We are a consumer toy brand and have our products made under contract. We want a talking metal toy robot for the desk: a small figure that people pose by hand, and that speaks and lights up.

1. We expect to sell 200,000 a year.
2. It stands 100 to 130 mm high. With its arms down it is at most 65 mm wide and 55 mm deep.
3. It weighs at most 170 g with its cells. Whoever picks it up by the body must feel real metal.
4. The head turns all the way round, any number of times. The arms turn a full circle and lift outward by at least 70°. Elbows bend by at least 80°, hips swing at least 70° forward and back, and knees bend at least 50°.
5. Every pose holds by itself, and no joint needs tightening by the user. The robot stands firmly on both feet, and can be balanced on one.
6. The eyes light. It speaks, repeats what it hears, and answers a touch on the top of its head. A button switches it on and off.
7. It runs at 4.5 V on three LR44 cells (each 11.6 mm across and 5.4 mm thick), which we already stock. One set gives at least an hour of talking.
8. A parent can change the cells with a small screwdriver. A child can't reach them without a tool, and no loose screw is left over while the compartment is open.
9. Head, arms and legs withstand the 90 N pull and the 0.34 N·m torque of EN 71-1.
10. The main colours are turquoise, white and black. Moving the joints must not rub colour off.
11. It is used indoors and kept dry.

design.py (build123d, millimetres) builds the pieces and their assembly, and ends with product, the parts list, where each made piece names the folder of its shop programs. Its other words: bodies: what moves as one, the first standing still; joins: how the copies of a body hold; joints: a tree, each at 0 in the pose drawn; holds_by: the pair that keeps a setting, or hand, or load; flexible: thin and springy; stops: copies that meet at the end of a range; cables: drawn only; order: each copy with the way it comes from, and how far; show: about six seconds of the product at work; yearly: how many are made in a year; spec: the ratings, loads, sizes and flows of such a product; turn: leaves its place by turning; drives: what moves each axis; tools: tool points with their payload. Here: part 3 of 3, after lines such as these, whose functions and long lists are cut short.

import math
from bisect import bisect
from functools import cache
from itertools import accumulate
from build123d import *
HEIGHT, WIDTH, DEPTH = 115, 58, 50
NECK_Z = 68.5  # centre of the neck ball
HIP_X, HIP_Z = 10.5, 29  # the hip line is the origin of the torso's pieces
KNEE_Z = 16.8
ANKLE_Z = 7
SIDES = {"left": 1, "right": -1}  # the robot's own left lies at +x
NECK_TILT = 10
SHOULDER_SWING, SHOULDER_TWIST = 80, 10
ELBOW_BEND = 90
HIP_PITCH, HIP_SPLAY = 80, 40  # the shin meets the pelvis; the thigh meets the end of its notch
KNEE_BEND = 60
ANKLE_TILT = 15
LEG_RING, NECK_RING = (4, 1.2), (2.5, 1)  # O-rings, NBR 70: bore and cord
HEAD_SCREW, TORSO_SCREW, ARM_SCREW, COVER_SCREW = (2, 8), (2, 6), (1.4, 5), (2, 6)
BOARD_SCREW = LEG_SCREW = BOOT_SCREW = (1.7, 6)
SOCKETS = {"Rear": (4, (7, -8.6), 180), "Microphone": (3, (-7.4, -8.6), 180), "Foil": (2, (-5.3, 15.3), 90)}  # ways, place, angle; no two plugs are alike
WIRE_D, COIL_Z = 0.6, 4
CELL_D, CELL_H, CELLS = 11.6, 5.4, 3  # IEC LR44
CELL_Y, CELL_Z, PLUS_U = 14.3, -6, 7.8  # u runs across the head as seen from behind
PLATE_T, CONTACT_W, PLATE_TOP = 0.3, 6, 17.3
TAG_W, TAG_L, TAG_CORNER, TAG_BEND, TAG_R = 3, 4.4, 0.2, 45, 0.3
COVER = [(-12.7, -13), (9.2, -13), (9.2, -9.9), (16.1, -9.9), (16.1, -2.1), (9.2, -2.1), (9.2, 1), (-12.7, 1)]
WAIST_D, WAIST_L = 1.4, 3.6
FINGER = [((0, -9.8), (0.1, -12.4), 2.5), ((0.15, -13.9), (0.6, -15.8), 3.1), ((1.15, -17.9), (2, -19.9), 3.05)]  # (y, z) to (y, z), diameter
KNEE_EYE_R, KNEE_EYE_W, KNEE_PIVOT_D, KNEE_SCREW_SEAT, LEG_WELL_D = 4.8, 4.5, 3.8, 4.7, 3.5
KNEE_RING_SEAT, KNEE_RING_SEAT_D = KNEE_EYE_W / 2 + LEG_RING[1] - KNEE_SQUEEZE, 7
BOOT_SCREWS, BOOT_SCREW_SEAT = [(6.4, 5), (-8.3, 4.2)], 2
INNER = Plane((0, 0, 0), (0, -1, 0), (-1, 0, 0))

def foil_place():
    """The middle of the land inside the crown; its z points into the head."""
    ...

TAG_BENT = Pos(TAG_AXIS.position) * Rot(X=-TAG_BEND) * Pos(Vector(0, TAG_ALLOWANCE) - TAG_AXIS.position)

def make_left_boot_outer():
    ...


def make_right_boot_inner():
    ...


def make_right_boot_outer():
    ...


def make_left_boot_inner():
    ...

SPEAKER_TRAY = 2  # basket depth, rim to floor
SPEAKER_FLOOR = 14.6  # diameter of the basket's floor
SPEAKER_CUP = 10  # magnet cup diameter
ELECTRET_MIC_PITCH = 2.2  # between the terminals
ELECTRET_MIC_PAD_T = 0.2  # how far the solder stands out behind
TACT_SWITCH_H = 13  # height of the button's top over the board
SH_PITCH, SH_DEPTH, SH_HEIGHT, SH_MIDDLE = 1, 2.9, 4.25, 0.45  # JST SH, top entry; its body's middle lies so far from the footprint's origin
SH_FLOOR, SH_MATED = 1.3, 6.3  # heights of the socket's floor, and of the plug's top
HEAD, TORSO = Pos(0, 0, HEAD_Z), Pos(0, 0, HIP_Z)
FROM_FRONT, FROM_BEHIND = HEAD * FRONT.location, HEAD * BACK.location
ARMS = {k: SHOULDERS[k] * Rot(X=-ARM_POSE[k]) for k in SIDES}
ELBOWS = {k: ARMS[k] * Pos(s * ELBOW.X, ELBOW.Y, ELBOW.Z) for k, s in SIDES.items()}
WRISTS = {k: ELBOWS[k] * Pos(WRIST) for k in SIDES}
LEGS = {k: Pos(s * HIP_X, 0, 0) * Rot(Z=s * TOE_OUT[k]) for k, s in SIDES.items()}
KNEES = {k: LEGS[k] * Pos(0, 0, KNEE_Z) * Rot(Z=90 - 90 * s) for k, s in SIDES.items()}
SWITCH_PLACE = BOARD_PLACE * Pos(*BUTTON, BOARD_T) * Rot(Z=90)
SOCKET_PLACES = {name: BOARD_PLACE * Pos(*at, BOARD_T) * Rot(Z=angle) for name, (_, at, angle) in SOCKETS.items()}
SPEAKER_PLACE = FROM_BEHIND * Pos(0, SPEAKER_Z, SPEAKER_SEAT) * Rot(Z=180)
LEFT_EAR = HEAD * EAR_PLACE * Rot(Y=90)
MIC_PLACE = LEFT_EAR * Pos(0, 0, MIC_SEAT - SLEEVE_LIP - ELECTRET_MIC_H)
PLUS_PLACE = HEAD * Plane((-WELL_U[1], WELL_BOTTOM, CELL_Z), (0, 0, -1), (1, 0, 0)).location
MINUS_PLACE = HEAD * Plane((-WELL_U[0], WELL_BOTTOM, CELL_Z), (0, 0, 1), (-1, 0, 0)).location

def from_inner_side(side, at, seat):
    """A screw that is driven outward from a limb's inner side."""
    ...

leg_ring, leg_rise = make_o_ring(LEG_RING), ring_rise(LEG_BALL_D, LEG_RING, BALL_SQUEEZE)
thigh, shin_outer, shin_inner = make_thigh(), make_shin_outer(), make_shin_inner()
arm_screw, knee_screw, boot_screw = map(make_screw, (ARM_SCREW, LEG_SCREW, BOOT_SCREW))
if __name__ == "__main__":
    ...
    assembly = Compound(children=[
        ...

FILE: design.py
        *[LEGS[k] * TORSO * thigh for k in SIDES],  # Thigh
        *[KNEES[k] * shin_outer for k in SIDES],  # Shin outer
        *[KNEES[k] * shin_inner for k in SIDES],  # Shin inner
        *[LEGS[k] * from_inner_side(k, (0, KNEE_Z), KNEE_SCREW_SEAT) * knee_screw for k in SIDES],  # Knee screw
        *[KNEES[k] * INNER.location * Pos(0, 0, KNEE_RING_SEAT - LEG_RING[1] / 2) * leg_ring for k in SIDES],  # Knee O-ring
        *[LEGS[k] * Pos(0, 0, ANKLE_Z - leg_rise) * leg_ring for k in SIDES],  # Ankle O-ring
        LEGS["left"] * make_left_boot_outer(),  # Left boot outer-1
        LEGS["left"] * make_left_boot_inner(),  # Left boot inner-1
        LEGS["right"] * make_right_boot_outer(),  # Right boot outer-1
        LEGS["right"] * make_right_boot_inner(),  # Right boot inner-1
        *[LEGS[k] * from_inner_side(k, at, BOOT_SCREW_SEAT) * boot_screw for k in SIDES for at in BOOT_SCREWS],  # Boot screw
    ])


# ================================================================ product
WHITE, BLACK, SMOKE = "#f4f2f2 plastic", "#17171a plastic", "#14150f plastic"
TURQUOISE, TURQUOISE_PAINT, SILVER_PAINT = "#5fc3d8 plastic", "#5fc3d8 paint", "#a9a9b4 paint"
SPEAKER, MICROPHONE = "small loudspeaker 20 x 4, 8 ohm, 0.5 W", "electret microphone capsule 6 x 2.2, solder pads, -42 dB"
SWITCH = "tactile switch 6 x 6 x 13, through-hole, 3.5 N"
SPEAKER_PARTS = ["Speaker basket-1", "Speaker cone-1", "Speaker gasket-1", "Speaker terminals-1"]
MIC_PARTS = ["Microphone can-1", "Microphone cloth-1", "Microphone back-1", "Microphone terminals-1"]
FRONTWARD, REARWARD, UPWARD = [0, -1, 0], [0, 1, 0], [0, 0, 1]


def point(place, *at):
    return [round(v, 3) for v in (place * Pos(*at)).position]


def way(place, *along):
    return [round(v, 5) for v in (place * Pos(*along)).position - place.position]


def made(names, material, finish, **more):
    return {name: {"folder": name.lower().replace(" ", "_"), "material": material, "finish": finish, **more} for name in names}


def left_and_right(*names):
    return [f"{side.title()} {name}" for name in names for side in SIDES]


def tapping(size):
    return {"bought": f"TAPPING {size[0]}x{size[1]}", "finish": "nickel"}


def o_ring(size):
    return {"bought": f"ORING {size[0]}x{size[1]}", "material": "rubber NBR", "finish": "black rubber"}


def connector(name, ways):
    return {f"{name} socket": {"bought": f"JST SH socket BM0{ways}B-SRSS-TB, {ways} ways, 1 A", "material": "pa6", "finish": "#e9e2cf plastic", "grams": 0.02 * (ways + 2)},
            f"{name} plug": {"bought": f"JST SH plug SHR-0{ways}V-S with crimped leads, {ways} ways, 1 A", "material": "pbt", "finish": WHITE, "grams": 0.02 * (ways + 1)}}


def copies(name, count, first=1):
    return [f"{name}-{k}" for k in range(first, first + count)]


def limb_bodies(side, n):
    name = side.title()
    return {f"{side} upper arm": [f"{name} upper arm-1", f"Shoulder cap-{n}", f"Shoulder pad-{n}"],
            f"{side} forearm": [f"{name} forearm outer-1", f"{name} forearm inner-1", f"Forearm screw-{n}"],
            f"{side} hand": [f"{name} hand-1"],
            f"{side} thigh": [f"Thigh-{n}"],
            f"{side} shin": [f"Shin outer-{n}", f"Shin inner-{n}", f"Knee screw-{n}", f"Knee O-ring-{n}"],
            f"{side} boot": [f"{name} boot outer-1", f"{name} boot inner-1", f"Ankle O-ring-{n}", *copies("Boot screw", 2, 2 * n - 1)]}

def limb_joints(side, n):
    """A shoulder leans about the line between the shoulders, turns outward in its slot, and twists by its tilt. A hip leans forward and tilts outward."""
    name, s = side.title(), SIDES[side]
    other = next(k for k in SIDES if k != side)
    arms_up = {f"{k} shoulder.lean": 70 for k in SIDES}
    legs_apart = {**arms_up, f"{other} hip.tilt": s * HIP_SPLAY}
    return [
        {"name": f"{side} shoulder", "type": "ball", "on": "torso", "moves": f"{side} upper arm", "at": point(ARMS[side], 0, 0, 0), "axis": way(ARMS[side], 0, -1, 0),
         "range": {"tilt": [-SHOULDER_TWIST, SHOULDER_TWIST], "lean": [-180, 180], "turn": sorted((0, s * SHOULDER_SWING))}, "after": {f"{side} shoulder.turn": s * 45},
         "holds_by": [f"Shoulder stud-{n}", f"Shoulder pad-{n}"]},
        {"name": f"{side} elbow", "type": "hinge", "on": f"{side} upper arm", "moves": f"{side} forearm", "at": point(ELBOWS[side], 0, 0, 0),
         "axis": [-1, 0, 0], "range": [0, ELBOW_BEND], "holds_by": [f"{name} forearm inner-1", f"{name} upper arm-1"]},
        {"name": f"{side} wrist", "type": "hinge", "on": f"{side} forearm", "moves": f"{side} hand", "at": point(WRISTS[side], 0, 0, 0),
         "axis": way(WRISTS[side], 0, 0, s), "after": {f"{side} elbow": 60}, "holds_by": [f"{name} forearm inner-1", f"{name} hand-1"]},
        {"name": f"{side} hip", "type": "ball", "on": "torso", "moves": f"{side} thigh", "at": point(LEGS[side], 0, 0, HIP_Z), "axis": [0, 0, 1],
         "range": {"tilt": sorted((0, -s * HIP_SPLAY)), "lean": [-HIP_PITCH, HIP_PITCH], "turn": [-180, 180]}, "after": legs_apart,
         "holds_by": [f"Hip O-ring-{n}", f"Thigh-{n}"], "lifted": True},
        {"name": f"{side} knee", "type": "hinge", "on": f"{side} thigh", "moves": f"{side} shin", "at": point(LEGS[side], 0, 0, KNEE_Z),
         "axis": way(LEGS[side], 1, 0, 0), "range": [-KNEE_BEND, KNEE_BEND], "after": legs_apart, "holds_by": [f"Knee O-ring-{n}", f"Thigh-{n}"], "lifted": True},
        {"name": f"{side} ankle", "type": "ball", "on": f"{side} shin", "moves": f"{side} boot", "at": point(LEGS[side], 0, 0, ANKLE_Z), "axis": [0, 0, 1],
         "range": {"tilt": [-ANKLE_TILT, ANKLE_TILT], "lean": [-ANKLE_TILT, ANKLE_TILT], "turn": [-180, 180]}, "after": legs_apart,
         "holds_by": [f"Ankle O-ring-{n}", f"Shin outer-{n}"], "lifted": True}]


def limb_steps(side, n):
    name, s = side.title(), SIDES[side]
    arm_in, arm_out, leg_in, leg_out = [-s, 0, 0], [s, 0, 0], way(LEGS[side], -s, 0, 0), way(LEGS[side], s, 0, 0)
    return [
        {"group": f"{side} cap", "steps": [{"put": [f"Shoulder cap-{n}"]}, {"put": [f"Shoulder pad-{n}"], "from": arm_in, "travel": 5}]},
        {"group": f"{side} arm", "steps": [
            {"put": [f"{name} forearm outer-1"]},
            {"put": [f"{name} upper arm-1", f"{name} hand-1"], "from": arm_in, "travel": 20},
            {"put": [f"{name} forearm inner-1"], "from": arm_in, "travel": 20},
            {"put": [f"Forearm screw-{n}"], "from": arm_in, "travel": 10},  # it sets the friction: a clutch driver stops at 30 N mm, with the seam still open
            {"put": [f"Shoulder stud-{n}"], "from": arm_out, "travel": 20},
            {"put": [f"Shoulder collar-{n}"], "from": arm_in, "travel": 12},
            {"put": [f"@{side} cap"], "from": arm_out, "travel": 8}]},
        {"group": f"{side} leg", "steps": [
            {"put": [f"Shin outer-{n}"]},
            {"put": [f"Thigh-{n}"], "from": leg_in, "travel": 12},
            {"put": [f"Knee O-ring-{n}"], "from": leg_in, "travel": 8},
            {"put": [f"Shin inner-{n}"], "from": leg_in, "travel": 12},  # cemented to the outer half at the ankle's stem; the knee's screw holds it while the cement sets
            {"put": [f"Knee screw-{n}"], "from": leg_in, "travel": 12},
            {"put": [f"Ankle O-ring-{n}"], "from": [0, 0, -1], "travel": 5},  # rings and balls run dry, with no grease; a drop of water holds each ring on its ball until the socket is shut
            {"put": [f"{name} boot outer-1"], "from": leg_out, "travel": 15},
            {"put": [f"{name} boot inner-1"], "from": leg_in, "travel": 15},
            {"put": copies("Boot screw", 2, 2 * n - 1), "from": leg_in, "travel": 16},
            {"put": [f"Hip O-ring-{n}"], "from": UPWARD, "travel": 5}]}]


def lead(plug, number, colour, start, heading, *between):
    """A 30 AWG wire from a terminal to its way in a plug."""
    across = (number - (SOCKETS[plug][0] + 1) / 2) * SH_PITCH
    ends = [["head", start, heading], ["head", point(SOCKET_PLACES[plug], across, SH_MIDDLE, SH_MATED), FRONTWARD]]
    return {"d": WIRE_D, "finish": f"{colour} plastic", "through": [ends[0], *(["head", point(HEAD, *at), list(along)] for at, along in between), ends[1]]}


def coil(radius, y):
    """The slack of a lead from the rear shell: half a turn in the head's hollow, so that the shell can stand 40 off while its plug is put in."""
    turns = map(math.radians, (-20, 40, 100, 160))
    return [((round(radius * math.cos(a), 1), y, round(COIL_Z + radius * math.sin(a), 1)), (round(-math.sin(a), 2), 0, round(math.cos(a), 2))) for a in turns]


def cell_lead(number, colour, place, *between):
    tag = place * TAG_BENT
    return lead("Rear", number, colour, point(tag, 0, -TAG_L, PLATE_T / 2), way(tag, 0, -1, 0), *between)


SPEAKER_PAD = (SPEAKER_CUP * 0.1, -(SPEAKER_FLOOR + SPEAKER_CUP) / 4, -SPEAKER_TRAY - 1.3)
FROM_EAR = way(LEFT_EAR, 0, 0, -1)
LIMBS = list(zip(SIDES, (1, 2)))

product = {
    "name": "Talking metal toy robot",
    "yearly": 200000,
    "pieces": {
        **made(["Torso front", "Torso back", *left_and_right("boot outer", "boot inner")], "zinc", TURQUOISE_PAINT),
        **made(["Neck post", "Shoulder stud"], "zinc", "zinc"),
        **made(["Face shell", "Rear shell", "Cell cover", "Shoulder collar", *left_and_right("forearm outer", "forearm inner")], "ABS", WHITE),
        **made(["Ear cap", "Shin outer", "Shin inner", "Button"], "ABS", TURQUOISE),
        **made(["Eye ring"], "ABS", SILVER_PAINT),
        **made(left_and_right("bezel"), "ABS", SILVER_PAINT, set=True),
        **made(left_and_right("lens"), "PC", SMOKE, set=True),
        **made(left_and_right("hand"), "TPU", BLACK),
        **made(["Shoulder cap", *left_and_right("upper arm")], "ABS", BLACK),
        **made(["Thigh"], "PA6-GF30", BLACK),
        **made(["Microphone sleeve", "Shoulder pad"], "silicone", "black rubber"),
        **made(["Touch foil"], "copper", "copper"),
        **made(["Cell contact"], "brass C260", "nickel", set=True),
        **made(["Cell spring"], "spring steel", "nickel"),
        **made(["Sound board"], "FR4", "green"),
        "Torso screw": tapping(TORSO_SCREW), "Head screw": tapping(HEAD_SCREW), "Board screw": tapping(BOARD_SCREW),
        "Forearm screw": tapping(ARM_SCREW), "Knee screw": tapping(LEG_SCREW), "Boot screw": tapping(BOOT_SCREW),
        "Neck O-ring": o_ring(NECK_RING), **{f"{joint} O-ring": o_ring(LEG_RING) for joint in ("Hip", "Knee", "Ankle")},
        **{piece: entry for name, (ways, *_) in SOCKETS.items() for piece, entry in connector(name, ways).items()},
        "Cover screw": {"bought": "captive pan head screw M2 x 6, cross recess, waist 1.4 x 3.6", "material": "steel", "finish": "nickel", "grams": 0.23,
                        "threads": [{"male": True, "d": COVER_SCREW[0], "pitch": 0.4, "from": [0, 0, -WAIST_L], "to": [0, 0, -COVER_SCREW[1]]}]},
        "Cover insert": {"bought": "INSERT M2x4"},
        "Button cell": {"bought": "LR44 alkaline button cell, 1.5 V, 0.12 Ah", "material": "steel", "finish": "nickel", "grams": 2},
        "Eye LED": {"bought": "white LED, 3 mm, 20 mA, leads cropped to 6.5", "material": "epoxy", "finish": "clear", "grams": 0.1},
        "Tactile switch": {"bought": SWITCH, "material": "pa6", "finish": "black plastic", "grams": 0.25},
        "Switch plunger": {"bought": SWITCH, "material": "pom", "finish": "grey plastic", "grams": 0.13},
        "Speaker basket": {"bought": SPEAKER, "material": "zinc steel", "finish": "zinc steel", "grams": 2.4},
        "Speaker cone": {"bought": SPEAKER, "material": "paper or polyester film", "finish": "black", "grams": 0.08, "flexible": True},
        "Speaker gasket": {"bought": SPEAKER, "material": "grey board", "finish": "grey", "grams": 0.04},
        "Speaker terminals": {"bought": SPEAKER, "material": "epoxy board with solder pads", "finish": "green", "grams": 0.01},
        "Microphone can": {"bought": MICROPHONE, "material": "aluminium", "finish": "aluminium", "grams": 0.132},
        "Microphone cloth": {"bought": MICROPHONE, "material": "polyester cloth", "finish": "black", "grams": 0.001},
        "Microphone back": {"bought": MICROPHONE, "material": "glass epoxy board", "finish": "green", "grams": 0.066},
        "Microphone terminals": {"bought": MICROPHONE, "material": "tinned copper", "finish": "tin", "grams": 0.004}},
    "bodies": {
        "torso": ["Torso front-1"],
        "head": ["Face shell-1", "Rear shell-1", *copies("Head screw", 4), *copies("Ear cap", 2), *(f"{name}-1" for name in left_and_right("bezel", "lens")),
                 *copies("Eye ring", 2), *copies("Eye LED", 2), "Touch foil-1", "Microphone sleeve-1", *MIC_PARTS, "Sound board-1", *copies("Board screw", 2),
                 "Tactile switch-1", *SPEAKER_PARTS, *copies("Cell contact", 2), "Cell spring-1", *copies("Button cell", CELLS),
                 "Cell cover-1", "Cover screw-1", "Cover insert-1", "Neck O-ring-1", *(f"{name} {part}-1" for name in SOCKETS for part in ("socket", "plug"))],
        "button": ["Button-1", "Switch plunger-1"],
        **limb_bodies("left", 1), **limb_bodies("right", 2)},
    "joins": [
        *([f"{name}-1", "Face shell-1", "stake"] for name in left_and_right("bezel", "lens")),
        ["Microphone sleeve-1", "Ear cap-1", "press"], ["Microphone can-1", "Microphone sleeve-1", "press"], ["Touch foil-1", "Face shell-1", "glue"],
        *([copy, "Sound board-1", "solder"] for copy in [*copies("Eye LED", 2), "Tactile switch-1", *(f"{name} socket-1" for name in SOCKETS)]),
        *([f"{name} plug-1", f"{name} socket-1", "press"] for name in SOCKETS),
        ["Button-1", "Switch plunger-1", "press"], ["Speaker gasket-1", "Rear shell-1", "glue"],
        *(join for side, n in LIMBS for join in (
            [f"Eye ring-{n}", f"{side.title()} lens-1", "glue"], [f"Shoulder cap-{n}", f"{side.title()} upper arm-1", "glue"],
            [f"Shoulder pad-{n}", f"Shoulder cap-{n}", "press"], [f"Shoulder collar-{n}", f"Shoulder stud-{n}", "press"],
            [f"Shin inner-{n}", f"Shin outer-{n}", "glue"])),
        *([copy, "Rear shell-1", "stake"] for copy in copies("Cell contact", 2)),  # their tags are bent over, not upset
        ["Cell spring-1", "Cell contact-2", "solder"],
        ["Cover insert-1", "Rear shell-1", "press"]],  # it is pressed in hot, and the plastic flows into its knurl
    "joints": [
        {"name": "neck", "type": "ball", "on": "torso", "moves": "head", "at": [0, 0, NECK_Z], "axis": [0, 0, 1],
         "range": {"tilt": [-NECK_TILT, NECK_TILT], "lean": [-NECK_TILT, NECK_TILT], "turn": [-180, 180]}, "holds_by": ["Neck O-ring-1", "Neck post-1"]},
        {"name": "button", "type": "slide", "on": "head", "moves": "button", "at": point(SWITCH_PLACE, 0, 0, TACT_SWITCH_H), "axis": FRONTWARD,
         "range": [0, 0.25], "holds_by": ["Tactile switch-1", "Switch plunger-1"]},
        *(joint for limb in LIMBS for joint in limb_joints(*limb))],
    "stops": [*({"joint": f"{side} elbow", "at": at, "between": [f"{side.title()} upper arm-1", f"{side.title()} forearm outer-1"]}
                for side in SIDES for at in (0, ELBOW_BEND)),
              *({"joint": f"{side} knee", "at": at, "between": [f"Thigh-{n}", f"Shin outer-{n}"]} for side, n in LIMBS for at in (-KNEE_BEND, KNEE_BEND))],
    # Rails: 4.5 V from three LR44 cells (red and black leads), through a resettable fuse and a MOSFET that blocks reversed cells,
    #        for the amplifier and the eyes: 25 mA in all while it talks, 50 mA in peaks at the most. Cells and fuse have 16 ohm, so the rail sags by 0.8 V,
    #        2.5 V from the board's regulator, 7 mA, for the controller, its flash, the microphone's amplifier and the touch detector.
    # Speaker: two white leads from the bridge amplifier; they share the 4-way plug with the cells. Eyes: on the board, from a transistor.
    # Microphone: two leads and the 3-way plug to its amplifier. Touch foil: a yellow lead and the 2-way plug to the touch detector.
    # On-off button: on the board, at the controller's wake input. No lead crosses a joint.
    "cables": [
        cell_lead(1, "red", PLUS_PLACE, ((0, 4, -6.5), (1, 0, 0)), *coil(7.4, 4), ((-8.5, 3.2, -3.5), (0, -0.4, -1))),
        cell_lead(2, "black", MINUS_PLACE, ((5.6, 2.4, -2.5), (0.1, 0, 1)), *coil(7.4, 3), ((-7.5, 2.4, -3.5), (0, -0.3, -1))),
        *(lead("Rear", number, "white", point(SPEAKER_PLACE, side * SPEAKER_PAD[0], *SPEAKER_PAD[1:]), FRONTWARD, ((side - 1, 6, 13), (-0.2, -0.2, -1)),
               ((side - 3, y + 1.6, 1.5), (0.3, -0.4, -1)), ((2, y, -2), (1, 0, 0)), *coil(6, y), ((x, y - 0.4, -3.5), (0, -0.2, -1)))
          for number, side, x, y in ((3, -1, -6.5, 2), (4, 1, -5.5, 1))),
        lead("Microphone", 1, "red", point(MIC_PLACE, -ELECTRET_MIC_PITCH / 2, 0, -ELECTRET_MIC_PAD_T), FROM_EAR, ((14, 2, 2), (-1, 0.4, 0)), ((9.5, 3, -3), (-0.4, 0, -1))),
        lead("Microphone", 2, "black", point(MIC_PLACE, ELECTRET_MIC_PITCH / 2, 0, -ELECTRET_MIC_PAD_T), FROM_EAR, ((14.5, 2, 0), (-1, 0.4, 0)), ((10.5, 2.5, -4.5), (-0.5, 0, -1))),
        lead("Foil", 1, "yellow", point(HEAD * foil_place(), -3, -3, 0.35), [0, 0.5, -1], ((-2.5, 2, 21), (0.2, 0.6, -1)), ((2.5, 3, 16), (1, -0.2, -0.5)))],
    "order": [
        {"group": "left ear", "steps": [
            {"put": ["Ear cap-1"]},
            {"put": ["Microphone sleeve-1"], "from": FROM_EAR, "travel": 14},
            {"put": MIC_PARTS, "from": FROM_EAR, "travel": 14}]},
        {"group": "board", "steps": [
            {"put": ["Sound board-1"]},
            {"put": copies("Eye LED", 2), "from": FRONTWARD, "travel": 8},
            {"put": [f"{name} socket-1" for name in SOCKETS], "from": REARWARD, "travel": 6},
            {"put": ["Tactile switch-1", "Switch plunger-1"], "from": REARWARD, "travel": 6},
            {"put": ["Button-1"], "from": REARWARD, "travel": 6}]},
        {"group": "minus contact", "steps": [{"put": ["Cell contact-2"]}, {"put": ["Cell spring-1"], "from": [-1, 0, 0], "travel": 6}]},
        {"group": "rear", "steps": [
            {"put": ["Rear shell-1"]},
            {"put": ["Cover insert-1"], "from": FRONTWARD, "travel": 16},
            {"put": ["Cell contact-1"], "from": REARWARD, "travel": 22},
            {"put": ["@minus contact"], "from": REARWARD, "travel": 22},
            {"put": SPEAKER_PARTS, "from": FRONTWARD, "travel": 20}]},
        {"group": "neck", "steps": [{"put": ["Neck post-1"]}, {"put": ["Neck O-ring-1"], "from": UPWARD, "travel": 5}]},
        {"group": "head", "steps": [
            {"put": ["Face shell-1"]},
            {"put": [f"{name}-1" for name in left_and_right("bezel")], "from": FRONTWARD, "travel": 14},
            {"put": [f"{name}-1" for name in left_and_right("lens")], "from": FRONTWARD, "travel": 14},
            {"put": copies("Eye ring", 2), "from": FRONTWARD, "travel": 5},
            {"put": ["Touch foil-1"], "path": [[0, 1, -2], [0, 16, 0]]},
            {"put": ["@board"], "from": REARWARD, "travel": 22},
            {"put": copies("Board screw", 2), "from": REARWARD, "travel": 18},
            {"put": ["@left ear"], "from": REARWARD, "travel": 18},
            {"put": ["Ear cap-2"], "from": REARWARD, "travel": 18},
            {"put": ["@neck"], "from": REARWARD, "travel": 18},
            {"put": [f"{name} plug-1" for name in SOCKETS], "from": REARWARD, "travel": 14},
            {"put": ["@rear"], "from": REARWARD, "travel": 26},
            {"put": copies("Head screw", 4), "from": REARWARD, "travel": 30}]},
        *(step for limb in LIMBS for step in limb_steps(*limb)),
        {"put": ["Torso front-1"]},
        # each arm is swung into its seat, with the thumb before the pelvis
        *({"put": [f"@{side} arm"], "turn": {"at": [0, 0, HIP_Z + 4], "axis": [1, 0, 0], "angle": -12}, "path": [[s * 20, 0, 0]]} for side, s in SIDES.items()),
        *({"put": [f"@{group}"], "from": REARWARD, "travel": 30} for group in ("left leg", "right leg", "head")),
        # a press shuts the back in a padded nest, which crushes the ribs, and holds it while the screws are driven
        {"put": ["Torso back-1"], "from": REARWARD, "travel": 30},
        {"put": copies("Torso screw", 3), "from": REARWARD, "travel": 18},
        *({"put": [copy], "from": REARWARD, "travel": 20} for copy in copies("Button cell", CELLS)[::-1]),
        {"put": ["Cell cover-1"], "turn": {"at": point(FROM_BEHIND, COVER[0][0] - 2, CELL_Z, 21), "axis": [0, 0, 1], "angle": -6.5},
         "path": [[-1.4, 1.3, 0], [0, 12, 0]]},
        {"put": ["Cover screw-1"], "from": REARWARD, "travel": 14}],
    "drives": [],  # every joint is set by hand and held by friction
    "tools": [{"on": f"{side.title()} hand-1", "at": point(WRISTS[side], 0, *FINGER[-1][1]), "payload_kg": 0.005} for side in SIDES],
    "show": [
        {"move": {"button": 0.25}, "seconds": 0.2},
        {"move": {"button": 0}, "light": True, "seconds": 0.3},
        {"move": {"neck.turn": -25, "neck.tilt": 6, "right shoulder.lean": 45, "right shoulder.turn": -25, "right elbow": 85,
                  "left shoulder.turn": 40, "left elbow": 45}, "seconds": 1.3},
        {"move": {"right wrist": 170, "left wrist": 80, "neck.turn": 25, "neck.tilt": -6}, "seconds": 1},
        {"move": {"right hip.tilt": 15, "right hip.lean": 35, "right knee": 25, "right ankle.turn": -20}, "seconds": 1.1},
        {"move": {"right hip.tilt": 0, "right hip.lean": 0, "right knee": 0, "right ankle.turn": 0,
                  "left shoulder.lean": 45, "neck.turn": 0, "neck.tilt": 0}, "seconds": 1},
        {"move": {"left hip.tilt": -15, "left hip.lean": 35, "left knee": 25, "left ankle.turn": 20}, "seconds": 1.1}],
    "spec": {"size": [WIDTH, DEPTH, HEIGHT], "grams": 135, "volts": 1.5 * CELLS, "run_hours": 1,
             # the pull and the torque of EN 71-1
             "loads": [{"on": "Face shell-1", "newtons": 90, "way": UPWARD},
                       *({"on": f"{side.title()} upper arm-1", "newtons": 90, "way": [s, 0, 0], "at": point(ARMS[side], 0, 0, 0)} for side, s in SIDES.items()),
                       *({"on": f"Thigh-{n}", "newtons": 90, "way": [0, 0, -1], "at": point(LEGS[side], 0, 0, KNEE_Z)} for side, n in LIMBS),
                       *({"joint": f"{side} knee", "newton_metres": 0.34} for side in SIDES)]},
}
